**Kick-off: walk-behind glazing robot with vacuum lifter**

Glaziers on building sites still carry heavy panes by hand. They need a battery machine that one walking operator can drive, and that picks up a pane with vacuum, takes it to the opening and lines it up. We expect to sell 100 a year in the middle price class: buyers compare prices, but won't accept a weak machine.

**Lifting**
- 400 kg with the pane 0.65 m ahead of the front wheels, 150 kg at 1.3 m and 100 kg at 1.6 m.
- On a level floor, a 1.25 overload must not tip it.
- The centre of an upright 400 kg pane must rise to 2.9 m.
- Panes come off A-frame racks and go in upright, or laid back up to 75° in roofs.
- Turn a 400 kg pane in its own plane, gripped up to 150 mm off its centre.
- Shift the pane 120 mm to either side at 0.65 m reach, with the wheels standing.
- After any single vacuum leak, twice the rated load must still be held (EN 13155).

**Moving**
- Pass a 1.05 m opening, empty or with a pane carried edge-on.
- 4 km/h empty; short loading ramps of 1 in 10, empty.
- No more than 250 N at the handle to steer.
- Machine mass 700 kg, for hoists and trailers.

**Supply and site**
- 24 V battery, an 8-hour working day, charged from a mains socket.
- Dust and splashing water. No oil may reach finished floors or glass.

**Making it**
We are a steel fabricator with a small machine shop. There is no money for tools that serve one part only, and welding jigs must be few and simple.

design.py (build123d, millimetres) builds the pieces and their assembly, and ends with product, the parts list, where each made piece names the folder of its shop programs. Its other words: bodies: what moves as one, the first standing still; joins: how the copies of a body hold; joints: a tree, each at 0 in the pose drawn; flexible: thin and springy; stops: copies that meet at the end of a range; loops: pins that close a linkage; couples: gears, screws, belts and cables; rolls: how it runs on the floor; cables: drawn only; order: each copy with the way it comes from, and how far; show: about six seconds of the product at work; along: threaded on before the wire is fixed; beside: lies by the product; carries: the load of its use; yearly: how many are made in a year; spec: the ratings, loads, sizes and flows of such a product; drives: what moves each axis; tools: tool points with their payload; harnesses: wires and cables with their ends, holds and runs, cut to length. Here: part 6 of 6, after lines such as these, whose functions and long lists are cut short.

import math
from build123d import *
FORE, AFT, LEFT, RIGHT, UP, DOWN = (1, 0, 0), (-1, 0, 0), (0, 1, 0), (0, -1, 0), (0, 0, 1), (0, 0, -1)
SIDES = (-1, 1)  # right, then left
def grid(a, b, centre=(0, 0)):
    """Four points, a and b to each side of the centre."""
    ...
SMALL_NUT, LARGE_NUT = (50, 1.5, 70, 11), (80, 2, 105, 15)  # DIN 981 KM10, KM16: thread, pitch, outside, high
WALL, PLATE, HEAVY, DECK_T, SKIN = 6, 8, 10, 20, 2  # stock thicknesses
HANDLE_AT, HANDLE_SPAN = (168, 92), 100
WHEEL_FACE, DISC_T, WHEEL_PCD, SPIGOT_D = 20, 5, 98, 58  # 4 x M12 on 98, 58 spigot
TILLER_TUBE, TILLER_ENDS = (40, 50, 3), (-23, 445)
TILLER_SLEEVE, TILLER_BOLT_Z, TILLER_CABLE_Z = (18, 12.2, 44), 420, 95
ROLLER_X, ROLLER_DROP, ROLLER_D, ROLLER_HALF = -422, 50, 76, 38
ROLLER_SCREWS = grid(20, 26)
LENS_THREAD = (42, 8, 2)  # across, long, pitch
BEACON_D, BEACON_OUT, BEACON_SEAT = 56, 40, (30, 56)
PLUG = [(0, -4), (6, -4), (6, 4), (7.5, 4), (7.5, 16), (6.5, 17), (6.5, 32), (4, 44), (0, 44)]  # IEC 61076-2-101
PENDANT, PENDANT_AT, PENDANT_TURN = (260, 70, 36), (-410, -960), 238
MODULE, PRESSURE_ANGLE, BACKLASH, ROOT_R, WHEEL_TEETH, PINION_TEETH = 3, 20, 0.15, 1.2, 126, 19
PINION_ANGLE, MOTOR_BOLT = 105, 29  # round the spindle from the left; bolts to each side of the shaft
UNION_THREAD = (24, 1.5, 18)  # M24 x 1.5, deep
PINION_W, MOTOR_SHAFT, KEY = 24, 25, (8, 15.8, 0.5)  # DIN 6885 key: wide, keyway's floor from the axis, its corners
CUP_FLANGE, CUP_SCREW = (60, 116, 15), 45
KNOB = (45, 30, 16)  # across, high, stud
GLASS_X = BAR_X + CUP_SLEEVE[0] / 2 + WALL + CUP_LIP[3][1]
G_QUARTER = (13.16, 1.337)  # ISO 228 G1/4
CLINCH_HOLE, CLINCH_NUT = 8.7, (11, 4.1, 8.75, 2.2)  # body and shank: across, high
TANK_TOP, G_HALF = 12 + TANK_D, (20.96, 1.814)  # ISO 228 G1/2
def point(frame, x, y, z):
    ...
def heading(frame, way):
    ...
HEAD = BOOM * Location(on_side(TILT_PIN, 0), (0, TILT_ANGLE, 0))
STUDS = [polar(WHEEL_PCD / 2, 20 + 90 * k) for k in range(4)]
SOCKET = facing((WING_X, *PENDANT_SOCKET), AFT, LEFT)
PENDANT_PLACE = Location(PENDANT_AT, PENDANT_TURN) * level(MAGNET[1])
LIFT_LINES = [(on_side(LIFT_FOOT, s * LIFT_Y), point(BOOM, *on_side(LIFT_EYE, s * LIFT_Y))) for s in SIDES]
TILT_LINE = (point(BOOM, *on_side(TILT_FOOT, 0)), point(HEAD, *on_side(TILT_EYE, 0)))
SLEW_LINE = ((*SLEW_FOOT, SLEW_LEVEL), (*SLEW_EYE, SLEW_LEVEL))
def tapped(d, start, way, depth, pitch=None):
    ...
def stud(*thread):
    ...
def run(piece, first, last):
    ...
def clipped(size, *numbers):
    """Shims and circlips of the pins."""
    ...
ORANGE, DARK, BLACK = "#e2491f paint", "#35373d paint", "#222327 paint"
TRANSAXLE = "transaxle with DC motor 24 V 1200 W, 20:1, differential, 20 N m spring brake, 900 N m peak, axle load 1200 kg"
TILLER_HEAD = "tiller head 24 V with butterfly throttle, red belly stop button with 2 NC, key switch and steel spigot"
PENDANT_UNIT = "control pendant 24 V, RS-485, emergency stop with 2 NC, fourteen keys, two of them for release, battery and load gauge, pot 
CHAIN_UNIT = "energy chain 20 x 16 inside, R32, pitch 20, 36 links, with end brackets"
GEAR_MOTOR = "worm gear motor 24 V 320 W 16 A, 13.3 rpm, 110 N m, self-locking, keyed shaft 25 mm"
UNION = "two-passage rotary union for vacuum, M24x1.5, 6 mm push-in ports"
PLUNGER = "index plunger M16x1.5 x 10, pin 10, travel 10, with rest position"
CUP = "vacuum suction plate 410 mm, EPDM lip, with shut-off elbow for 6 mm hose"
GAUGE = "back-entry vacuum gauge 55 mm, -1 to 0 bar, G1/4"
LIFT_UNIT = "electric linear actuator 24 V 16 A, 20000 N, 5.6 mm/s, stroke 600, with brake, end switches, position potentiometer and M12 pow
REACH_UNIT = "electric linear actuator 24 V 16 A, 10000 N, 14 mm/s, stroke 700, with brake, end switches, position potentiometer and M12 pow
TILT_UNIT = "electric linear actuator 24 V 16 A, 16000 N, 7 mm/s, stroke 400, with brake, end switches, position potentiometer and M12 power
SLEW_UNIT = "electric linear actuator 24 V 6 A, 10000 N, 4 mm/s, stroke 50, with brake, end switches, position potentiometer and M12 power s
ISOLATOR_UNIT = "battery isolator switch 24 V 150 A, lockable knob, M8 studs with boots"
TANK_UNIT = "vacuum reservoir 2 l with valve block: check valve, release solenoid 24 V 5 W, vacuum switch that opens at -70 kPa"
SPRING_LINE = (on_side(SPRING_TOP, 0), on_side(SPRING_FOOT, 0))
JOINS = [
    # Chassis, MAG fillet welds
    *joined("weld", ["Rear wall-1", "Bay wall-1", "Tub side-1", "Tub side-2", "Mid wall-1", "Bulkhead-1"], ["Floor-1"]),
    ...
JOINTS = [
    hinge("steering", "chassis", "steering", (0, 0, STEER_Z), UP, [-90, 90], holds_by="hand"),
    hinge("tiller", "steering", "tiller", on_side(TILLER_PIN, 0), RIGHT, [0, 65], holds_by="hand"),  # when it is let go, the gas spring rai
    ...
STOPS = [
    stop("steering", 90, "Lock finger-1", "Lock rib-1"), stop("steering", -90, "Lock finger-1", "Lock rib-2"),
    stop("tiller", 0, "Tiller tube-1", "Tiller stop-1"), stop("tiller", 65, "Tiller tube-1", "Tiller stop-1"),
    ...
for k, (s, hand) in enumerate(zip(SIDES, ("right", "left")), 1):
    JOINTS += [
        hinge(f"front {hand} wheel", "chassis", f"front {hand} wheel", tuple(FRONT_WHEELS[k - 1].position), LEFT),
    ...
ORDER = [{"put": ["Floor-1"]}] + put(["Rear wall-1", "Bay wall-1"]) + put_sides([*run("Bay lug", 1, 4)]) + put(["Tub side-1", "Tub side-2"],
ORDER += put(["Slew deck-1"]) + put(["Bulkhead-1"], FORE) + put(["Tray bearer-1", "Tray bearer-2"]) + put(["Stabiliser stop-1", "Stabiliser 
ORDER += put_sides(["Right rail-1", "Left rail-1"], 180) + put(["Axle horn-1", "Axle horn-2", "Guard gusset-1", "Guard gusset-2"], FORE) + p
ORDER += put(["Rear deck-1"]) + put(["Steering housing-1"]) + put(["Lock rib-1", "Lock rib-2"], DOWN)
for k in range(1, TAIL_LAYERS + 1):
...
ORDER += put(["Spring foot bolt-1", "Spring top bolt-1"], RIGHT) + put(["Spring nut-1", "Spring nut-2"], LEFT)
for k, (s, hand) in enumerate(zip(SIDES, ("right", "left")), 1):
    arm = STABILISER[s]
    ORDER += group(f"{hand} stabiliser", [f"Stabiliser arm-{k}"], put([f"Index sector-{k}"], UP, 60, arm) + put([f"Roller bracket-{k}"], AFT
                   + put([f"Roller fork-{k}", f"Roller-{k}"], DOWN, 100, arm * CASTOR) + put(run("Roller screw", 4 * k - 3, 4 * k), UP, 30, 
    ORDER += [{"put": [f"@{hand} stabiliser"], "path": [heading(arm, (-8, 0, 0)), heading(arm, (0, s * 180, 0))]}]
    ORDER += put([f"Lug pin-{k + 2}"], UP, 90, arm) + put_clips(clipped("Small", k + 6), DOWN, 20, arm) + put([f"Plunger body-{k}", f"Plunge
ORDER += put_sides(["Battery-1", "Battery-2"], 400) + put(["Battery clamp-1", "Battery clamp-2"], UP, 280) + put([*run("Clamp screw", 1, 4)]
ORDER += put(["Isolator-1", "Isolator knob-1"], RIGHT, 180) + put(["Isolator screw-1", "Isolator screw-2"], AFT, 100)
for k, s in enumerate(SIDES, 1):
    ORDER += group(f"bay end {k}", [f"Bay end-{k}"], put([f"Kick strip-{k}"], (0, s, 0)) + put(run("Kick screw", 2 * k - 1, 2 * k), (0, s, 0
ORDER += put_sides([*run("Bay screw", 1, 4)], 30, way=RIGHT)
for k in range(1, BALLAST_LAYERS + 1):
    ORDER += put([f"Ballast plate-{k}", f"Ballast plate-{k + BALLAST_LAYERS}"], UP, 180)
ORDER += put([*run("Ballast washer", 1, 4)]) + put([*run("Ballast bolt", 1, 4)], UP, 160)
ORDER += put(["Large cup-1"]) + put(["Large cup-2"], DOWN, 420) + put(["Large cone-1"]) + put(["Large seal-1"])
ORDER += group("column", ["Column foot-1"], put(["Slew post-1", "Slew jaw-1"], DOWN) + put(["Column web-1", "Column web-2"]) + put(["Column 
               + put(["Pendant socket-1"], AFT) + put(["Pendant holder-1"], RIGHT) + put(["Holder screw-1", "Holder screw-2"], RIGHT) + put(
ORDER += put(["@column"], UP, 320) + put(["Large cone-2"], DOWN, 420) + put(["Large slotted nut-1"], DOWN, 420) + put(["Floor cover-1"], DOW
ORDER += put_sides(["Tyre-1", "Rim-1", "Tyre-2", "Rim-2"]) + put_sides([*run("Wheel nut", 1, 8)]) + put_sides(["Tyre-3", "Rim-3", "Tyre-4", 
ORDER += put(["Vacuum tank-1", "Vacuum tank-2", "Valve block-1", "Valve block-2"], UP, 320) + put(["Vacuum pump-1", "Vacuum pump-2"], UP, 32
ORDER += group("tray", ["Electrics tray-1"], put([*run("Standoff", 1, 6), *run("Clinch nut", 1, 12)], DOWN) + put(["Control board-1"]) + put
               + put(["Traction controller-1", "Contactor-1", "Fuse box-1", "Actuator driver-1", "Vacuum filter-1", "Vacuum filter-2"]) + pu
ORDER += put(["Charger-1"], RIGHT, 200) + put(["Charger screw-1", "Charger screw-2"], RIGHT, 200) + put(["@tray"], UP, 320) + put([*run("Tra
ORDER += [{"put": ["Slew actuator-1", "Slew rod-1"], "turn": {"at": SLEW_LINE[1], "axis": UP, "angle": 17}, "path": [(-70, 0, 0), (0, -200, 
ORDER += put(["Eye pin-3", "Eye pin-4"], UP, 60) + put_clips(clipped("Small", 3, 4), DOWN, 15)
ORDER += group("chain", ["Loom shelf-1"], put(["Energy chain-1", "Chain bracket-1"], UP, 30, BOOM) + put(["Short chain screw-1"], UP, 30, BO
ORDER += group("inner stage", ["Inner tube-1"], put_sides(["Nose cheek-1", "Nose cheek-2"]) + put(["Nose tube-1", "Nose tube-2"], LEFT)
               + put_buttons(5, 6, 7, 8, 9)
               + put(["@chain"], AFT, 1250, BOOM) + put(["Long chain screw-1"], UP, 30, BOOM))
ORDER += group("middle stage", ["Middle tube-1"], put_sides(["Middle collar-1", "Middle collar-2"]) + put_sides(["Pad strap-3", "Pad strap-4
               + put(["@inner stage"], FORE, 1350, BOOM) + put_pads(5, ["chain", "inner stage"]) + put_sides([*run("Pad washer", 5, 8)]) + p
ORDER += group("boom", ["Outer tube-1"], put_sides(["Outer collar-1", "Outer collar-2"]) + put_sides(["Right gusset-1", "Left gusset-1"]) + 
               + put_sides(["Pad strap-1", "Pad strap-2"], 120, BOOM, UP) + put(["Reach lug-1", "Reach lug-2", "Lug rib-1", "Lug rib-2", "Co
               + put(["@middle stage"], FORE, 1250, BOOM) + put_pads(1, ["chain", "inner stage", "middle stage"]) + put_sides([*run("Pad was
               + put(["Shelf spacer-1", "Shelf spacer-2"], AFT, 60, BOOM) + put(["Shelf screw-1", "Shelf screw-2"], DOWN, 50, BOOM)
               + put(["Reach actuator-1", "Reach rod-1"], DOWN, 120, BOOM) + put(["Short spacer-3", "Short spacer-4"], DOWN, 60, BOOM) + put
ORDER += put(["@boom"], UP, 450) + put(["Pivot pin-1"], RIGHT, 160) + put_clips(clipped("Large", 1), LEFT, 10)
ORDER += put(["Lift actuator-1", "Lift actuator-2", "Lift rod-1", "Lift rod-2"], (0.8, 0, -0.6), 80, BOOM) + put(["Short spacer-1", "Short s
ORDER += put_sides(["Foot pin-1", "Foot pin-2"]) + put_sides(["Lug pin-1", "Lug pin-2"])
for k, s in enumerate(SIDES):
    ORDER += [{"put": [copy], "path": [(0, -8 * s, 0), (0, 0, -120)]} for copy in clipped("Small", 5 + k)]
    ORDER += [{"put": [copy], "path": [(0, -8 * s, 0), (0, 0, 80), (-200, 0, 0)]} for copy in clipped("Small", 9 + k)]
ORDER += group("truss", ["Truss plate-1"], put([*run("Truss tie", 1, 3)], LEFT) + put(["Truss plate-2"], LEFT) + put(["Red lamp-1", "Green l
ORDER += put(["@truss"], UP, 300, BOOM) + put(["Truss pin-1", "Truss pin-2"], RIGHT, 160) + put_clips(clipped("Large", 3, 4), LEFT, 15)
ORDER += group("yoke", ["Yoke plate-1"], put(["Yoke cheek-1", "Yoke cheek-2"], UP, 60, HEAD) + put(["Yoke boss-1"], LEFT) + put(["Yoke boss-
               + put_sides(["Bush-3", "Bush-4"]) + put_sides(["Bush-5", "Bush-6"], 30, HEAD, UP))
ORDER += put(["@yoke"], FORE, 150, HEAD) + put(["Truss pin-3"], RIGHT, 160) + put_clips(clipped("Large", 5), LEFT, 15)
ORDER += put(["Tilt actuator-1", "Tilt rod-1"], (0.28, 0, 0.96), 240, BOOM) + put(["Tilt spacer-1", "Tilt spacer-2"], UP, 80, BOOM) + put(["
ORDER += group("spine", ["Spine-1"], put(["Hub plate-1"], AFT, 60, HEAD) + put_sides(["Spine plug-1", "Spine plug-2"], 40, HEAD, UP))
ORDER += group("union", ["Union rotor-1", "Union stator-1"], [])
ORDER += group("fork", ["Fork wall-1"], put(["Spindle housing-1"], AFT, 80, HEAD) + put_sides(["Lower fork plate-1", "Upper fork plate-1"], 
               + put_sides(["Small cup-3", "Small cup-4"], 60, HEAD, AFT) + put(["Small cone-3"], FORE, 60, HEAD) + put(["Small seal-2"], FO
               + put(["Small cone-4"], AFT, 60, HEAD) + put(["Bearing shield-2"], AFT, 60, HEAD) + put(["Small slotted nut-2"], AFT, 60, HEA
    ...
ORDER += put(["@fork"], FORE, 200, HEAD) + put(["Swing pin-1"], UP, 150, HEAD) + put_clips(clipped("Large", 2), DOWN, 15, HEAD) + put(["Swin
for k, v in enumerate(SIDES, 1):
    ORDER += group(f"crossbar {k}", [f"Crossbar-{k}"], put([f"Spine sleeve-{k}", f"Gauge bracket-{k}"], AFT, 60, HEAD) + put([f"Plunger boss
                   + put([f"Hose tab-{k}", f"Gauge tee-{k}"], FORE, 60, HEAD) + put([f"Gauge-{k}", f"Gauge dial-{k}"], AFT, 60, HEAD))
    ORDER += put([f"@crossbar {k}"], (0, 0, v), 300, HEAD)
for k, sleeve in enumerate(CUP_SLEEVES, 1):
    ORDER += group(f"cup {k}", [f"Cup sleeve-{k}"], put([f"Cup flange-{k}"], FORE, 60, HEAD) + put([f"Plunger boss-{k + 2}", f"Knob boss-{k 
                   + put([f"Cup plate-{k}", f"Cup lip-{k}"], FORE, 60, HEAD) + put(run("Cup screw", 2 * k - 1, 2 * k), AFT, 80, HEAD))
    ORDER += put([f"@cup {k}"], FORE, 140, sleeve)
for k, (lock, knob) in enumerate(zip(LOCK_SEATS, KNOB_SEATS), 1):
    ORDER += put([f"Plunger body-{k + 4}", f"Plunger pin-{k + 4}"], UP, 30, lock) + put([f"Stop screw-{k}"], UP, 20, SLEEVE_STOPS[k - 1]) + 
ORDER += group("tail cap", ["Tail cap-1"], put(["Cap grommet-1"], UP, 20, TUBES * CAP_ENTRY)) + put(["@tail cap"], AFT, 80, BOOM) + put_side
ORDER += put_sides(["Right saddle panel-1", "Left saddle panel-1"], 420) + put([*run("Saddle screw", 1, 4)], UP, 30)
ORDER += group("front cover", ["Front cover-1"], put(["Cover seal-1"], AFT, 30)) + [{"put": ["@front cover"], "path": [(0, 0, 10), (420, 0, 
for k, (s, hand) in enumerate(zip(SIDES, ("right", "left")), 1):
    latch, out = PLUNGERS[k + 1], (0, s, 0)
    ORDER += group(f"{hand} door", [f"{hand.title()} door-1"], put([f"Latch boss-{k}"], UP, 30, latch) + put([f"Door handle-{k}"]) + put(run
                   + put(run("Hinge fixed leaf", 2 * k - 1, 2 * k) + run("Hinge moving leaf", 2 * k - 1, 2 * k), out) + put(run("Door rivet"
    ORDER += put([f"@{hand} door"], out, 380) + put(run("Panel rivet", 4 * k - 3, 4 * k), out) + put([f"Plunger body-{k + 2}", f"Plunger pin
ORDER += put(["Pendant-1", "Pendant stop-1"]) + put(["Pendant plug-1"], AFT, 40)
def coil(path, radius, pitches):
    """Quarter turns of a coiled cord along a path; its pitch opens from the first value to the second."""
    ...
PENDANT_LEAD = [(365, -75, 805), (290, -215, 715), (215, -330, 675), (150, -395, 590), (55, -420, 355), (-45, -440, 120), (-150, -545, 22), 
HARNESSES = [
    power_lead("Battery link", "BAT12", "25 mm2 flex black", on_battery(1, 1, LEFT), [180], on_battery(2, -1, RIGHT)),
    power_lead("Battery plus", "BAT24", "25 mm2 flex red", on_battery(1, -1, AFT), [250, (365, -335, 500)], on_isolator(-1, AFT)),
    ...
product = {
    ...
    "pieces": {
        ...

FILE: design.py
        "Left door": {"folder": "left_door", "material": "steel DC01", "finish": ORANGE},
        "Right door": {"folder": "right_door", "material": "steel DC01", "finish": ORANGE},
        "Hinge fixed leaf": {"bought": "surface hinge 48 x 46, die-cast, 180 degrees", "material": "zinc", "finish": "black paint", "grams": 40},
        "Hinge moving leaf": {"bought": "surface hinge 48 x 46, die-cast, 180 degrees", "material": "zinc", "finish": "black paint", "grams": 35},
        "Panel rivet": {"bought": "RIVET 5x6"},
        "Door rivet": {"bought": "RIVET 5x5"},
        "Door handle": {"bought": "bridge handle 100 mm, polyamide, M6 inserts", "material": "PA6", "finish": "black plastic", "grams": 45, "threads": [tapped(6, (s * HANDLE_SPAN / 2, 0, 0), UP, 12) for s in SIDES]},
        "Handle screw": {"bought": "ISO7380 M6x12"},
        "Door catch": {"folder": "door_catch", "material": "structural steel S355", "finish": DARK},
        "Latch boss": {"folder": "latch_boss", "material": "structural steel S355", "finish": ORANGE},
        "Saddle screw": {"bought": "ISO7380 M6x12"},
        "Cover screw": {"bought": "ISO7380 M6x12"},
        "Kick screw": {"bought": "ISO7380 M6x10"},
        "Ballast plate": {"folder": "ballast_plate", "material": "mild steel S235", "finish": BLACK},
        "Tail weight": {"folder": "tail_weight", "material": "mild steel S235", "finish": DARK},
        "Deck weight": {"folder": "deck_weight", "material": "mild steel S235", "finish": DARK},
        "Ballast washer": {"bought": "ISO7089 M12"},
        "Ballast bolt": {"bought": "ISO4017 M12x100"},
        "Battery": {"bought": "AGM battery 12 V 130 Ah, 330 x 173 x 280, M8 posts", "material": "lead in ABS", "finish": "grey plastic", "grams": 37000},
        "Battery clamp": {"folder": "battery_clamp", "material": "mild steel S235", "finish": "zinc steel"},
        "Clamp screw": {"bought": "ISO4762 M6x10"},
        "Tyre": {"bought": "wheel 16 x 6.50-8, foam-filled turf tyre on a steel rim, 4 x 98, 600 kg at walking pace", "material": "rubber", "finish": "black rubber", "grams": 6500},
        "Rim": {"bought": "wheel 16 x 6.50-8, foam-filled turf tyre on a steel rim, 4 x 98, 600 kg at walking pace", "material": "steel", "finish": "#202226 paint", "grams": 2500},
        "Transaxle": {"bought": TRANSAXLE, "material": "aluminium and steel", "finish": "dark grey paint", "grams": 32000},
        "Half shaft": {"bought": TRANSAXLE, "material": "steel", "finish": "zinc steel", "grams": 3000, "threads": [stud(12, (x, y, WHEEL_FACE), UP, 22) for x, y in STUDS]},
        "Axle bolt": {"bought": "ISO4762 M10x20"},
        "Wheel nut": {"bought": "ISO4032 M12"},
        "Kingpin": {"folder": "kingpin", "material": "structural steel S355", "finish": DARK},
        "Lock finger": {"folder": "lock_finger", "material": "structural steel S355", "finish": DARK},
        "Kingpin tab": {"folder": "kingpin_tab", "material": "mild steel S235", "finish": DARK},
        "Rear axle": {"folder": "rear_axle", "material": "structural steel S355", "finish": DARK},
        "Axle sensor": {"bought": "bolt-on strain transmitter 24 V 0.5 W, 250 um/m, two-wire 4-20 mA, IP67, with lead", "material": "stainless steel 304", "finish": "stainless steel", "grams": 90},
        "Sensor screw": {"bought": "ISO4762 M6x16"},
        "Rear hub": {"folder": "rear_hub", "material": "steel C45", "finish": BLACK},
        "Wheel bearing outer": {"bought": "BEARING 6205"},
        "Wheel bearing inner": {"bought": "BEARING 6205"},
        "Hub spacer": {"folder": "hub_spacer", "material": "mild steel S235", "finish": "zinc steel"},
        "Hub washer": {"bought": "hardened thick washer 17 x 30 x 6", "material": "steel", "finish": "zinc steel", "grams": 23},
        "Hub nut": {"bought": "ISO7040 M16"},
        "Hub cap": {"bought": "press-in hub cap 52 mm", "material": "steel", "finish": "#202226 paint", "grams": 45},
        "Wheel bolt": {"bought": "ISO4017 M12x20"},
        "Small cup": {"bought": "taper roller bearing 30210, 50 x 90 x 21.75", "material": "bearing steel 100Cr6", "finish": "ground steel", "grams": 180},
        "Small cone": {"bought": "taper roller bearing 30210, 50 x 90 x 21.75", "material": "bearing steel 100Cr6", "finish": "ground steel", "grams": 360},
        "Small seal": {"bought": "shaft seal DIN 3760 60 x 90 x 8 NBR", "material": "rubber NBR", "finish": "black rubber", "grams": 40},
        "Bearing shield": {"bought": "steel sealing ring for bearing 30210, outside sealing", "material": "steel", "finish": "zinc steel", "grams": 20},
        "Small slotted nut": {"bought": "self-locking slotted nut KM10 M50x1.5", "material": "steel", "finish": "blackened steel", "grams": 150, "threads": [tapped(SMALL_NUT[0], (0, 0, 0), UP, SMALL_NUT[3], SMALL_NUT[1])]},
        "Steering block": {"folder": "steering_block", "material": "structural steel S355", "finish": DARK},
        "Steering cheek": {"folder": "steering_cheek", "material": "structural steel S355", "finish": DARK},
        "Tiller stop": {"folder": "tiller_stop", "material": "structural steel S355", "finish": DARK},
        "Cross pin": {"bought": "spring pin ISO 8752 10 x 55", "material": "spring steel", "finish": "blackened steel", "grams": 21},
        "Tiller tube": {"folder": "tiller_tube", "material": "mild steel S235", "finish": DARK},
        "Tiller sleeve": {"folder": "tiller_sleeve", "material": "mild steel S235", "finish": DARK},
        "Tiller bolt": {"bought": "ISO4017 M12x75"},
        "Tiller nut": {"bought": "ISO7040 M12"},
        "Spring lug": {"folder": "spring_lug", "material": "structural steel S355", "finish": DARK},
        "Gas spring tube": {"bought": "gas spring with eyes 8/18, stroke 80, length 245, 300 N", "material": "mild steel S235", "finish": "black paint", "grams": 98},
        "Gas spring rod": {"bought": "gas spring with eyes 8/18, stroke 80, length 245, 300 N", "material": "steel C35", "finish": "chrome", "grams": 68},
        "Spring spacer": {"folder": "spring_spacer", "material": "mild steel S235", "finish": "zinc steel"},
        "Spring foot bolt": {"bought": "ISO4017 M8x70"},
        "Spring top bolt": {"bought": "ISO4017 M8x35"},
        "Spring nut": {"bought": "ISO7040 M8"},
        "Tiller head": {"bought": TILLER_HEAD, "material": "PA6-GF30", "finish": "black plastic", "grams": 1500, "threads": [tapped(8, (0, s * 16.8, TILLER_BOLT_Z - TILLER_ENDS[1]), (0, -s, 0), 13) for s in SIDES]},
        "Belly button": {"bought": TILLER_HEAD, "material": "PA6", "finish": "#b5222b plastic", "grams": 60},
        "Throttle wing": {"bought": TILLER_HEAD, "material": "PA6", "finish": "#e8641e plastic", "grams": 25},
        "Tiller head screw": {"bought": "ISO7380 M8x12"},
        "Stabiliser lug": {"folder": "stabiliser_lug", "material": "structural steel S355", "finish": DARK},
        "Stabiliser stop": {"folder": "stabiliser_stop", "material": "structural steel S355", "finish": DARK},
        "Stabiliser arm": {"folder": "stabiliser_arm", "material": "structural steel S355", "finish": DARK},
        "Index sector": {"folder": "index_sector", "material": "structural steel S355", "finish": DARK},
        "Roller bracket": {"folder": "roller_bracket", "material": "structural steel S355", "finish": DARK},
        "Roller fork": {"bought": "fixed twin castor 76 mm, nylon, 400 kg", "material": "steel", "finish": DARK, "grams": 520, "threads": [tapped(6, (x, y, ROLLER_DROP), DOWN, WALL) for x, y in ROLLER_SCREWS]},
        "Roller": {"bought": "fixed twin castor 76 mm, nylon, 400 kg", "material": "PA6", "finish": "white plastic", "grams": 300},
        "Roller screw": {"bought": "ISO4762 M6x16"},
        "Slew post": {"folder": "slew_post", "material": "structural steel S355", "finish": ORANGE},
        "Large cup": {"bought": "taper roller bearing 30216, 80 x 140 x 28.25", "material": "bearing steel 100Cr6", "finish": "ground steel", "grams": 520},
        "Large cone": {"bought": "taper roller bearing 30216, 80 x 140 x 28.25", "material": "bearing steel 100Cr6", "finish": "ground steel", "grams": 1080},
        "Large seal": {"bought": "shaft seal DIN 3760 100 x 140 x 12 NBR", "material": "rubber NBR", "finish": "black rubber", "grams": 110},
        "Large slotted nut": {"bought": "self-locking slotted nut KM16 M80x2", "material": "steel", "finish": "blackened steel", "grams": 400, "threads": [tapped(LARGE_NUT[0], (0, 0, 0), UP, LARGE_NUT[3], LARGE_NUT[1])]},
        "Column foot": {"folder": "column_foot", "material": "structural steel S355", "finish": ORANGE},
        "Slew jaw": {"folder": "slew_jaw", "material": "mild steel S235", "finish": ORANGE},
        "Column cheek": {"folder": "column_cheek", "material": "structural steel S355", "finish": ORANGE},
        "Column wing": {"folder": "column_wing", "material": "structural steel S355", "finish": ORANGE},
        "Column web": {"folder": "column_web", "material": "structural steel S355", "finish": ORANGE},
        "Lift lug": {"folder": "lift_lug", "material": "structural steel S355", "finish": ORANGE},
        "Pendant holder": {"folder": "pendant_holder", "material": "steel DC01", "finish": BLACK},
        "Holder screw": {"bought": "ISO7380 M6x10"},
        "Beacon base": {"bought": "LED beacon with sounder and backup cell 24 V 3 W, wall foot", "material": "PC", "finish": "black plastic", "grams": 120, "threads": [tapped(LENS_THREAD[0], (BEACON_SEAT[1], 0, BEACON_OUT), AFT, *LENS_THREAD[1:])]},
        "Beacon lens": {"bought": "LED beacon with sounder and backup cell 24 V 3 W, wall foot", "material": "PC", "finish": "red plastic", "grams": 50, "threads": [stud(LENS_THREAD[0], (0, 0, 0), DOWN, *LENS_THREAD[1:])]},
        "Stop box": {"bought": "emergency stop station 40 mm, twist release, 2 NC", "material": "PC", "finish": "#e6e6e0 plastic", "grams": 160},
        "Stop button": {"bought": "emergency stop station 40 mm, twist release, 2 NC", "material": "PA6", "finish": "red plastic", "grams": 20},
        "Station screw": {"bought": "ISO4762 M6x12"},
        "Pendant socket": {"bought": "M12 panel socket, 8 pins, M16x1.5, with leads", "material": "brass", "finish": "nickel", "grams": 22, "threads": [stud(16, (0, 0, 0), DOWN, 15, 1.5), tapped(12, (0, 0, 4), DOWN, 9, 1)]},
        "Pendant plug": {"bought": "M12 cable plug, 8 pins", "material": "PA6", "finish": "black plastic", "grams": 20, "threads": [stud(12, (0, 0, 4), DOWN, 8, 1)]},
        "Pendant": {"bought": PENDANT_UNIT, "material": "PA6", "finish": "black plastic", "grams": 520},
        "Pendant stop": {"bought": PENDANT_UNIT, "material": "PA6", "finish": "red plastic", "grams": 20},
        "Outer tube": {"folder": "outer_tube", "material": "structural steel S355", "finish": ORANGE},
        "Middle tube": {"folder": "middle_tube", "material": "structural steel S355", "finish": ORANGE},
        "Inner tube": {"folder": "inner_tube", "material": "structural steel S355", "finish": ORANGE},
        "Wear pad": {"folder": "wear_pad", "material": "acetal (POM)", "finish": "white plastic"},
        "Slide button": {"folder": "slide_button", "material": "acetal (POM)", "finish": "white plastic"},
        "Pad shim": {"folder": "pad_shim", "material": "galvanised steel DX51D", "finish": "zinc steel"},
        "Button shim": {"folder": "button_shim", "material": "galvanised steel DX51D", "finish": "zinc steel"},
        "Pad washer": {"bought": "heavy washer DIN 7349 M8, 8.4 x 21 x 4", "material": "steel", "finish": "zinc steel", "grams": 9},
        "Side pad screw": {"bought": "ISO4017 M8x20"},
        "Pad strap": {"folder": "pad_strap", "material": "structural steel S355", "finish": ORANGE},
        "Flat pad screw": {"bought": "ISO7380 M8x16"},
        "Outer collar": {"folder": "outer_collar", "material": "structural steel S355", "finish": ORANGE},
        "Left gusset": {"folder": "left_gusset", "material": "structural steel S355", "finish": ORANGE},
        "Right gusset": {"folder": "right_gusset", "material": "structural steel S355", "finish": ORANGE},
        "Lug rib": {"folder": "lug_rib", "material": "structural steel S355", "finish": ORANGE},
        "Collar tie": {"folder": "collar_tie", "material": "structural steel S355", "finish": ORANGE},
        "Pivot ear": {"folder": "pivot_ear", "material": "structural steel S355", "finish": ORANGE},
        "Boom boss": {"folder": "boom_boss", "material": "structural steel S355", "finish": ORANGE},
        "Bush": {"bought": "flanged composite bush 25 x 28 x 21.5, flange 35", "material": "mild steel strip with sintered bronze and PTFE lining", "finish": "tin-plated steel", "grams": 24},
        "Lifting ear": {"folder": "lifting_ear", "material": "structural steel S355", "finish": ORANGE},
        "Reach lug": {"folder": "reach_lug", "material": "structural steel S355", "finish": ORANGE},
        "Loom shelf": {"folder": "loom_shelf", "material": "mild steel S235", "finish": "zinc steel"},
        "Shelf glide": {"folder": "shelf_glide", "material": "acetal (POM)", "finish": "white plastic"},
        "Shelf spacer": {"folder": "shelf_spacer", "material": "mild steel S235", "finish": "zinc steel"},
        "Shelf screw": {"bought": "ISO4762 M5x40"},
        "Energy chain": {"bought": CHAIN_UNIT, "material": "PA6-GF30", "finish": "black plastic", "grams": 170},
        "Chain bracket": {"bought": CHAIN_UNIT, "material": "PA6-GF30", "finish": "black plastic", "grams": 6, "threads": [tapped(4, (0, 0, 0), DOWN, 9)]},
        "Short chain screw": {"bought": "ISO7380 M4x8"},
        "Long chain screw": {"bought": "ISO7380 M4x12"},
        "Tail cap": {"folder": "tail_cap", "material": "steel DC01", "finish": "zinc steel"},
        "Cap grommet": {"bought": "rubber grommet 30 x 24 x 2", "material": "rubber", "finish": "black rubber", "grams": 4},
        "Lead grommet": {"bought": "rubber grommet 22 x 16 x 6", "material": "rubber", "finish": "black rubber", "grams": 4},
        "Sensor grommet": {"bought": "rubber grommet 12 x 5 x 6", "material": "rubber", "finish": "black rubber", "grams": 2},
        "Loom grommet": {"bought": "rubber grommet 60 x 54 x 4", "material": "rubber", "finish": "black rubber", "grams": 8},
        "Tube grommet": {"bought": "rubber grommet 22 x 16 x 3", "material": "rubber", "finish": "black rubber", "grams": 3},
        "Tiller grommet": {"bought": "rubber grommet 22 x 16 x 4", "material": "rubber", "finish": "black rubber", "grams": 3},
        "Cap screw": {"bought": "ISO7380 M4x6"},
        "Middle collar": {"folder": "middle_collar", "material": "structural steel S355", "finish": ORANGE},
        "Lock pin": {"bought": "ball lock pin 16 x 100, round head", "material": "stainless steel 304", "finish": "stainless steel", "grams": 200},
        "Swing lock pin": {"bought": "ball lock pin 16 x 150, round head, precipitation-hardened, 257 kN in double shear", "material": "hardened stainless steel 17-4 PH", "finish": "stainless steel", "grams": 280},
        "Nose cheek": {"folder": "nose_cheek", "material": "structural steel S355", "finish": ORANGE},
        "Nose tube": {"folder": "nose_tube", "material": "structural steel S355", "finish": ORANGE},
        "Truss plate": {"folder": "truss_plate", "material": "structural steel S355", "finish": BLACK},
        "Truss tie": {"folder": "truss_tie", "material": "structural steel S355", "finish": BLACK},
        "Red lamp": {"bought": "LED marker lamp 24 V 1 W, red, blade terminals", "material": "PC", "finish": "#f0281e plastic", "grams": 35},
        "Green lamp": {"bought": "LED marker lamp 24 V 1 W, green, blade terminals", "material": "PC", "finish": "#28d250 plastic", "grams": 35},
        "Lamp screw": {"bought": "ISO4762 M4x10"},
        "Yoke cheek": {"folder": "yoke_cheek", "material": "structural steel S355", "finish": "zinc steel"},
        "Yoke plate": {"folder": "yoke_plate", "material": "structural steel S355", "finish": "zinc steel"},
        "Yoke boss": {"folder": "yoke_boss", "material": "structural steel S355", "finish": "zinc steel"},
        "Tilt lever": {"folder": "tilt_lever", "material": "structural steel S355", "finish": "zinc steel"},
        "Upper fork plate": {"folder": "upper_fork_plate", "material": "structural steel S355", "finish": "zinc steel"},
        "Fork grommet": {"bought": "split rubber grommet 22 x 13 x 12", "material": "rubber", "finish": "black rubber", "grams": 6},
        "Lower fork plate": {"folder": "lower_fork_plate", "material": "structural steel S355", "finish": "zinc steel"},
        "Fork wall": {"folder": "fork_wall", "material": "structural steel S355", "finish": "zinc steel"},
        "Spindle housing": {"folder": "spindle_housing", "material": "structural steel S355", "finish": "zinc steel"},
        "Spindle": {"folder": "spindle", "material": "steel C45", "finish": "zinc steel"},
        "Gear wheel": {"folder": "gear_wheel", "material": "steel C45", "finish": "zinc steel"},
        "Pinion": {"folder": "pinion", "material": "case-hardening steel 16MnCr5", "finish": "blackened steel"},
        "Worm gearbox": {"bought": GEAR_MOTOR, "material": "aluminium", "finish": "#8d8c88 paint", "grams": 3670, "threads": [tapped(8, (x, y, 0), DOWN, 16) for x, y in grid(MOTOR_BOLT, MOTOR_BOLT)]},
        "Worm motor": {"bought": GEAR_MOTOR, "material": "steel", "finish": "black paint", "grams": 3000},
        "Worm shaft": {"bought": GEAR_MOTOR, "material": "steel", "finish": "steel", "grams": 580, "threads": [tapped(8, (0, 0, PINION_W - 0.5), DOWN, 18)]},
        "Pinion washer": {"bought": "large or penny washer M8, 30 x 1.5", "material": "steel", "finish": "zinc steel", "grams": 8},
        "Pinion screw": {"bought": "ISO7380 M8x16"},
        "Motor screw": {"bought": "ISO7380 M8x25"},
        "Pinion guard": {"folder": "pinion_guard", "material": "steel DC01", "finish": "zinc steel"},
        "Guard screw": {"bought": "ISO7380 M4x8"},
        "Union rotor": {"bought": UNION, "material": "stainless steel 304", "finish": "stainless steel", "grams": 110, "threads": [stud(UNION_THREAD[0], (0, 0, 0), DOWN, 14, UNION_THREAD[1])]},
        "Union stator": {"bought": UNION, "material": "aluminium", "finish": "black anodised aluminium", "grams": 120},
        "Union screw": {"bought": "ISO4762 M5x20"},
        "Hub plate": {"folder": "hub_plate", "material": "structural steel S355", "finish": "zinc steel"},
        "Spine": {"folder": "spine", "material": "structural steel S355", "finish": "zinc steel"},
        "Spine plug": {"bought": "ribbed tube plug 60 x 50", "material": "HDPE", "finish": "black plastic", "grams": 16},
        "Hub bolt": {"bought": "ISO4762 M10x35"},
        "Stop screw": {"bought": "ISO4762 M5x8"},
        "Spine sleeve": {"folder": "spine_sleeve", "material": "structural steel S355", "finish": "zinc steel"},
        "Hose tab": {"folder": "hose_tab", "material": "mild steel S235", "finish": "zinc steel"},
        "Crossbar": {"folder": "crossbar", "material": "structural steel S355", "finish": "zinc steel"},
        "Cup sleeve": {"folder": "cup_sleeve", "material": "structural steel S355", "finish": "zinc steel"},
        "Cup flange": {"folder": "cup_flange", "material": "structural steel S355", "finish": "zinc steel"},
        "Plunger boss": {"folder": "plunger_boss", "material": "structural steel S355", "finish": "zinc steel"},
        "Knob boss": {"folder": "knob_boss", "material": "structural steel S355", "finish": "zinc steel"},
        "Plunger body": {"bought": PLUNGER, "material": "steel", "finish": "blackened steel", "grams": 35, "threads": [stud(16, (0, 0, 0), DOWN, 10, 1.5)]},
        "Plunger pin": {"bought": PLUNGER, "material": "steel", "finish": "black plastic", "grams": 38},
        "Star knob": {"bought": "star knob 45 mm, stud M8x16", "material": "PA6 on steel", "finish": "black plastic", "grams": 30, "threads": [stud(8, (0, 0, 0), DOWN, KNOB[2])]},
        "Cup plate": {"bought": CUP, "material": "aluminium", "finish": "#8a8886 paint", "grams": 2600, "threads": [tapped(10, (0, s * CUP_SCREW, 0), UP, 18) for s in SIDES]},
        "Cup lip": {"bought": CUP, "material": "rubber EPDM", "finish": "#3a3634 rubber", "grams": 700},
        "Cup screw": {"bought": "ISO4762 M10x20"},
        "Gauge bracket": {"folder": "gauge_bracket", "material": "mild steel S235", "finish": "zinc steel"},
        "Gauge": {"bought": GAUGE, "material": "steel", "finish": "chrome", "grams": 95, "threads": [stud(G_QUARTER[0], (0, 0, 0), DOWN, 13, G_QUARTER[1])]},
        "Gauge dial": {"bought": GAUGE, "material": "aluminium", "finish": "white paint", "grams": 3},
        "Gauge tee": {"bought": "tee block G1/4 with two 6 mm push-in ports", "material": "aluminium", "finish": "aluminium", "grams": 45, "threads": [tapped(G_QUARTER[0], (0, 0, 0), DOWN, 14, G_QUARTER[1])]},
        "Manifold": {"bought": "two-circuit vacuum manifold, six 6 mm push-in ports", "material": "aluminium", "finish": "aluminium", "grams": 170},
        "Manifold screw": {"bought": "ISO4762 M4x30"},
        "Lift actuator": {"bought": LIFT_UNIT, "material": "aluminium and steel", "finish": "#26272b paint", "grams": 7500},
        "Lift rod": {"bought": LIFT_UNIT, "material": "stainless steel", "finish": "chrome", "grams": 2500},
        "Reach actuator": {"bought": REACH_UNIT, "material": "aluminium and steel", "finish": "#26272b paint", "grams": 8200},

        "Reach rod": {"bought": REACH_UNIT, "material": "stainless steel", "finish": "chrome", "grams": 2900},
        "Tilt actuator": {"bought": TILT_UNIT, "material": "aluminium and steel", "finish": "#26272b paint", "grams": 6800},
        "Tilt rod": {"bought": TILT_UNIT, "material": "stainless steel", "finish": "chrome", "grams": 1900},
        "Slew actuator": {"bought": SLEW_UNIT, "material": "aluminium and steel", "finish": "#26272b paint", "grams": 4500},
        "Slew rod": {"bought": SLEW_UNIT, "material": "stainless steel", "finish": "chrome", "grams": 800},
        "Pivot pin": {"folder": "pivot_pin", "material": "alloy steel 42CrMo4", "finish": "zinc steel"},
        "Swing pin": {"folder": "swing_pin", "material": "alloy steel 42CrMo4", "finish": "zinc steel"},
        "Truss pin": {"folder": "truss_pin", "material": "alloy steel 42CrMo4", "finish": "zinc steel"},
        "Eye pin": {"folder": "eye_pin", "material": "alloy steel 42CrMo4", "finish": "zinc steel"},
        "Lug pin": {"folder": "lug_pin", "material": "alloy steel 42CrMo4", "finish": "zinc steel"},
        "Foot pin": {"folder": "foot_pin", "material": "alloy steel 42CrMo4", "finish": "zinc steel"},
        "Reach pin": {"folder": "reach_pin", "material": "alloy steel 42CrMo4", "finish": "zinc steel"},
        "Large shim": {"bought": "shim washer DIN 988 25 x 35 x 2", "material": "steel", "finish": "zinc steel", "grams": 7.4},
        "Small shim": {"bought": "shim washer DIN 988 20 x 28 x 2", "material": "steel", "finish": "zinc steel", "grams": 4.7},
        "Large circlip": {"bought": "shaft circlip DIN 471 25 x 1.2, groove 23.9 x 1.3", "material": "spring steel", "finish": "blackened spring steel", "grams": 1.8, "flexible": True},
        "Small circlip": {"bought": "shaft circlip DIN 471 20 x 1.2, groove 19 x 1.3", "material": "spring steel", "finish": "blackened spring steel", "grams": 1.3, "flexible": True},
        "Short spacer": {"folder": "short_spacer", "material": "mild steel S235", "finish": "zinc steel"},
        "Lift spacer": {"folder": "lift_spacer", "material": "mild steel S235", "finish": "zinc steel"},
        "Tilt spacer": {"folder": "tilt_spacer", "material": "mild steel S235", "finish": "zinc steel"},
        "Tray bearer": {"folder": "tray_bearer", "material": "structural steel S355", "finish": DARK},
        "Electrics tray": {"folder": "electrics_tray", "material": "aluminium 5052-H32", "finish": "aluminium"},
        "Tray screw": {"bought": "ISO4762 M6x10"},
        "Charger": {"bought": "potted on-board battery charger 24 V 15 A, class II, fused, thermal cut-out, IEC C18 inlet", "material": "aluminium", "finish": "black anodised aluminium", "grams": 1600},
        "Traction controller": {"bought": "traction motor controller 24 V 150 A with brake output, braking ramp that also runs at key-off, and creep input", "material": "aluminium", "finish": "black plastic", "grams": 750},
        "Contactor": {"bought": "main contactor 24 V 150 A, coil 8 W, with capacitor drop-out delay 0.6 s", "material": "PA6", "finish": "black plastic", "grams": 540},
        "Fuse box": {"bought": "fuse box 24 V with minus bar: slow main fuse 70 A, charger fuse 20 A, control fuse 10 A", "material": "PA6", "finish": "black plastic", "grams": 260},
        "Actuator driver": {"bought": "six-channel motor driver 24 V, 6 x 16 A, each channel fused and limited to its motor's current, position inputs, channels 1 and 2 run in step, RS-485", "material": "aluminium", "finish": "aluminium", "grams": 1100},
        "Isolator": {"bought": ISOLATOR_UNIT, "material": "PA6", "finish": "black plastic", "grams": 280},
        "Isolator knob": {"bought": ISOLATOR_UNIT, "material": "PA6", "finish": "red plastic", "grams": 25},
        "Isolator screw": {"bought": "ISO4762 M6x10"},
        "Vacuum filter": {"bought": "vacuum filter 10 um with water trap, 6 mm push-in ports", "material": "PA6", "finish": "grey plastic", "grams": 110},
        "Clinch nut": {"bought": "self-clinching nut M6, knurled shank 2.2", "material": "steel", "finish": "zinc steel", "grams": 3, "threads": [tapped(6, (0, 0, -CLINCH_NUT[1]), UP, CLINCH_NUT[1] + CLINCH_NUT[3])]},
        "Unit screw": {"bought": "ISO4762 M6x12"},
        "Charger screw": {"bought": "ISO4762 M6x10"},
        "Floor screw": {"bought": "ISO4762 M6x10"},
        "Control board": {"folder": "control_board", "material": "FR4", "finish": "green"},
        "Standoff": {"bought": "STANDOFF M3x10"},
        "Board screw": {"bought": "ISO4762 M3x6"},
        "Vacuum tank": {"bought": TANK_UNIT, "material": "aluminium", "finish": "aluminium", "grams": 950, "threads": [tapped(G_HALF[0], (0, 0, TANK_TOP + 4), DOWN, 14, G_HALF[1])]},
        "Valve block": {"bought": TANK_UNIT, "material": "aluminium", "finish": "black anodised aluminium", "grams": 320, "threads": [stud(G_HALF[0], (0, 0, 0), DOWN, 12, G_HALF[1])]},
        "Vacuum pump": {"bought": "diaphragm vacuum pump 24 V 55 W, 30 l/min, -85 kPa", "material": "aluminium and steel", "finish": "black paint", "grams": 1400},
    },
    "bodies": {
        "chassis": ["Floor-1"],
        "left door": ["Left door-1", "Hinge moving leaf-3", "Hinge moving leaf-4", *run("Door rivet", 5, 8), "Door handle-2", "Handle screw-3", "Handle screw-4", "Latch boss-2", "Plunger body-4"],
        "right door": ["Right door-1", "Hinge moving leaf-1", "Hinge moving leaf-2", *run("Door rivet", 1, 4), "Door handle-1", "Handle screw-1", "Handle screw-2", "Latch boss-1", "Plunger body-3"],
        "front right wheel": ["Tyre-1", "Rim-1", "Half shaft-1", *run("Wheel nut", 1, 4)],
        "front left wheel": ["Tyre-2", "Rim-2", "Half shaft-2", *run("Wheel nut", 5, 8)],
        "rear right wheel": ["Tyre-3", "Rim-3", "Rear hub-1", "Wheel bearing outer-1", "Wheel bearing outer-2", "Hub cap-1", *run("Wheel bolt", 1, 4)],
        "rear left wheel": ["Tyre-4", "Rim-4", "Rear hub-2", "Wheel bearing outer-3", "Wheel bearing outer-4", "Hub cap-2", *run("Wheel bolt", 5, 8)],
        "steering": ["Kingpin-1", "Lock finger-1", "Kingpin tab-1", "Rear axle-1", "Axle sensor-1", "Axle sensor-2", *run("Sensor screw", 1, 4), *run("Wheel bearing inner", 1, 4), "Hub spacer-1", "Hub spacer-2", "Hub washer-1", "Hub washer-2", "Hub nut-1", "Hub nut-2", "Small cone-1", "Small cone-2", "Bearing shield-1", "Small slotted nut-1", "Steering block-1", "Steering cheek-1", "Steering cheek-2", "Tiller stop-1", "Cross pin-1", "Tiller bolt-1", "Tiller nut-1", "Spring spacer-1", "Spring spacer-2", "Spring foot bolt-1", "Spring nut-1"],
        "fork": ["Small cup-3", "Small cup-4", "Small seal-2", "Upper fork plate-1", "Fork grommet-1", "Lower fork plate-1", "Fork wall-1", "Spindle housing-1", "Worm gearbox-1", "Worm motor-1", *run("Motor screw", 1, 4), "Pinion guard-1", "Guard screw-1", "Guard screw-2", "Union stator-1", "Union screw-1", "Swing pin-1", *clipped("Large", 2)],
        "frame": ["Small cone-3", "Small cone-4", "Bearing shield-2", "Small slotted nut-2", "Spindle-1", "Gear wheel-1", "Union rotor-1", "Hub plate-1", "Spine-1", "Spine plug-1", "Spine plug-2", *run("Hub bolt", 1, 4), "Spine sleeve-1", "Spine sleeve-2", "Hose tab-1", "Hose tab-2", "Crossbar-1", "Crossbar-2", *run("Cup sleeve", 1, 4), *run("Cup flange", 1, 4), *run("Plunger boss", 1, 6), *run("Knob boss", 1, 6), *run("Plunger body", 5, 10), *run("Plunger pin", 5, 10), *run("Stop screw", 1, 6), *run("Star knob", 1, 6), *run("Cup plate", 1, 4), *run("Cup lip", 1, 4), *run("Cup screw", 1, 8), "Gauge bracket-1", "Gauge bracket-2", "Gauge-1", "Gauge-2", "Gauge dial-1", "Gauge dial-2", "Gauge tee-1", "Gauge tee-2", "Manifold-1", "Manifold screw-1", "Manifold screw-2"],
        "tiller": ["Tiller tube-1", "Tiller sleeve-1", "Spring lug-1", "Spring lug-2", "Spring top bolt-1", "Spring nut-2", "Tiller head-1", "Belly button-1", "Throttle wing-1", "Throttle wing-2", "Tiller head screw-1", "Tiller head screw-2", "Tube grommet-1"],
        "gas case": ["Gas spring tube-1"],
        "gas rod": ["Gas spring rod-1"],
        "right stabiliser": ["Stabiliser arm-1", "Index sector-1", "Roller bracket-1", "Roller fork-1", *run("Roller screw", 1, 4)],
        "left stabiliser": ["Stabiliser arm-2", "Index sector-2", "Roller bracket-2", "Roller fork-2", *run("Roller screw", 5, 8)],
        "right roller": ["Roller-1"],
        "left roller": ["Roller-2"],
        "column": ["Slew post-1", "Large cone-1", "Large cone-2", "Large slotted nut-1", "Column foot-1", "Slew jaw-1", "Column cheek-1", "Column cheek-2", "Column wing-1", "Column web-1", "Column web-2", "Lift lug-1", "Lift lug-2", "Pendant holder-1", "Holder screw-1", "Holder screw-2", "Beacon base-1", "Beacon lens-1", "Stop box-1", "Stop button-1", *run("Station screw", 1, 4), "Pendant socket-1", "Pendant plug-1", "Pivot pin-1", "Eye pin-4", "Foot pin-1", "Foot pin-2", *clipped("Large", 1), *clipped("Small", 4, 9, 10), "Short spacer-1", "Short spacer-2"],
        "boom": ["Outer tube-1", *run("Pad shim", 1, 4), *run("Wear pad", 1, 4), *run("Pad washer", 1, 4), *run("Side pad screw", 1, 4), "Pad strap-1", "Pad strap-2", *run("Flat pad screw", 1, 4), "Outer collar-1", "Outer collar-2", "Left gusset-1", "Right gusset-1", "Lug rib-1", "Lug rib-2", "Collar tie-1", "Pivot ear-1", "Pivot ear-2", "Boom boss-1", "Bush-1", "Bush-2", "Lifting ear-1", "Lifting ear-2", "Reach lug-1", "Reach lug-2", "Loom shelf-1", "Shelf glide-1", "Shelf spacer-1", "Shelf spacer-2", "Shelf screw-1", "Shelf screw-2", "Energy chain-1", "Short chain screw-1", "Tail cap-1", "Cap grommet-1", *run("Cap screw", 1, 4), "Reach actuator-1", "Eye pin-1", "Lug pin-1", "Lug pin-2", *clipped("Small", 1, 5, 6), "Lift spacer-1", "Lift spacer-2"],
        "middle stage": ["Middle tube-1", *run("Pad shim", 5, 8), *run("Wear pad", 5, 8), *run("Button shim", 1, 4), *run("Button shim", 10, 12), *run("Slide button", 1, 4), *run("Slide button", 10, 12), *run("Pad washer", 5, 8), *run("Side pad screw", 5, 8), "Pad strap-3", "Pad strap-4", *run("Flat pad screw", 5, 8), "Middle collar-1", "Middle collar-2", "Reach rod-1", "Reach pin-1", *clipped("Small", 11), "Short spacer-3", "Short spacer-4"],
        "inner stage": ["Inner tube-1", *run("Button shim", 5, 9), *run("Slide button", 5, 9), "Chain bracket-1", "Long chain screw-1", "Nose cheek-1", "Nose cheek-2", "Nose tube-1", "Nose tube-2", "Truss plate-1", "Truss plate-2", *run("Truss tie", 1, 3), "Red lamp-1", "Green lamp-1", *run("Lamp screw", 1, 4), *run("Truss pin", 1, 4), *clipped("Large", 3, 4, 5, 6), "Tilt spacer-1", "Tilt spacer-2"],
        "yoke": [*run("Bush", 3, 6), "Yoke cheek-1", "Yoke cheek-2", "Yoke plate-1", "Yoke plate-2", "Yoke boss-1", "Yoke boss-2", "Tilt lever-1", "Tilt lever-2", "Eye pin-2", *clipped("Small", 2)],
        "lock pin": ["Lock pin-1"],
        "pinion": ["Pinion-1", "Worm shaft-1", "Pinion washer-1", "Pinion screw-1"],
        "right plunger": ["Plunger pin-1"],
        "left plunger": ["Plunger pin-2"],
        "right latch": ["Plunger pin-3"],
        "left latch": ["Plunger pin-4"],
        "swing lock": ["Swing lock pin-1"],
        "right lift case": ["Lift actuator-1"],
        "left lift case": ["Lift actuator-2"],
        "right lift rod": ["Lift rod-1"],
        "left lift rod": ["Lift rod-2"],
        "tilt case": ["Tilt actuator-1"],
        "tilt rod": ["Tilt rod-1"],
        "slew case": ["Slew actuator-1"],
        "slew rod": ["Slew rod-1"],
    },
    "joins": JOINS,
    "joints": JOINTS,
    "stops": STOPS,
    "loops": [
        {"between": ["gas rod", "steering"], "at": SPRING_LINE[1], "axis": LEFT},
        {"between": ["slew rod", "column"], "at": SLEW_LINE[1], "axis": UP},
        {"between": ["right lift rod", "boom"], "at": LIFT_LINES[0][1], "axis": LEFT},
        {"between": ["left lift rod", "boom"], "at": LIFT_LINES[1][1], "axis": LEFT},
        {"between": ["tilt rod", "yoke"], "at": TILT_LINE[1], "axis": LEFT},
    ],
    "couples": [{"follows": "pinion", "drive": "rotation", "ratio": -WHEEL_TEETH / PINION_TEETH, "between": ["Pinion-1", "Gear wheel-1"]}],
    "rolls": {"along": FORE, "wheels": [["front right wheel", "Tyre-1"], ["front left wheel", "Tyre-2"], ["rear right wheel", "Tyre-3"], ["rear left wheel", "Tyre-4"]]},
    "drives": [
        {"joint": "front right wheel", "by": ["Transaxle-1", "Half shaft-1"], "rated": 80, "peak": 190, "speed": 390, "brake": True},  # the peak is what the controller's 150 A gives
        {"joint": "front left wheel", "by": ["Transaxle-1", "Half shaft-2"], "rated": 80, "peak": 190, "speed": 390, "brake": True},
        {"joint": "slew", "by": ["Slew actuator-1", "Slew rod-1"], "rated": 1950, "peak": 1950, "speed": 1.2, "brake": True},  # 10 kN on 0.195 m
        {"joint": "lift", "by": ["Lift actuator-1", "Lift rod-1"], "rated": 16000, "peak": 16000, "speed": 0.8, "brake": True},  # both actuators, kept in step by the driver: 2 x 20 kN on 0.40 m; 0.19 m at the top
        {"joint": "telescope", "by": ["Reach actuator-1", "Reach rod-1"], "rated": 10000, "peak": 10000, "speed": 14, "brake": True},
        {"joint": "tilt", "by": ["Tilt actuator-1", "Tilt rod-1"], "rated": 2550, "peak": 2550, "speed": 1.5, "brake": True},  # 16 kN on its shortest lever, 0.16 m with the head right down
        {"joint": "rotation", "by": ["Worm gearbox-1", "Worm shaft-1"], "rated": 690, "peak": 690, "speed": 12, "brake": True},  # 110 N m through 126:19
    ],
    # With a margin of 1.25 on tipping, 400 kg holds up to 0.97 m ahead of the front axle, which is every pose with the boom drawn in. With the boom level the load chart gives
    # 173 kg with the telescope out and 128 kg with the hand stage out too; raised, the hand stage takes 300 kg at most
    # The chart is for a level floor, and a pane is carried on slopes of 2 degrees at most. The cups' centre is set within 150 mm of the centre of a 400 kg pane, or 300 mm of a 200 kg one
    "carries": [{"on": [*run("Cup plate", 1, 4)], "newtons": 3924}],
    "tools": [{"on": "Spine-1", "at": point(HEAD, GLASS_X, 0, 0), "payload_kg": 400}],
    "beside": ["Pendant-1", "Pendant stop-1"],  # in the operator's hand at work, and in its holder on the way
    "order": ORDER,
    "harnesses": HARNESSES,
    "cables": [{"d": 5.5, "finish": "black rubber", "through": [["column", point(SOCKET, 0, 0, PLUG[-1][1]), AFT], *coil(PENDANT_LEAD, 9, (17, 75)),
                                                              ["chassis", point(PENDANT_PLACE, 0, 0, PENDANT[2] / 2), heading(PENDANT_PLACE, FORE)]]}],
    "show": [
        {"move": {"tiller": 40, "roll": -500, "lift": 12, "tilt": 8}, "seconds": 1.2},
        {"move": {"rotation": 90, "steering": 25}, "seconds": 1.2},
        {"move": {"roll": 0, "steering": 0, "lift": 30, "tilt": 26, "rotation": 180}, "seconds": 1.4},
        {"move": {"tiller": 0, "telescope": 500, "slew": 4}, "seconds": 1.2},
        {"move": {"telescope": 0, "slew": 0, "lift": 0, "tilt": 0, "rotation": 0}, "seconds": 1.8},
    ],
    "spec": {"grams": 700000, "volts": 24, "run_hours": 8},
}
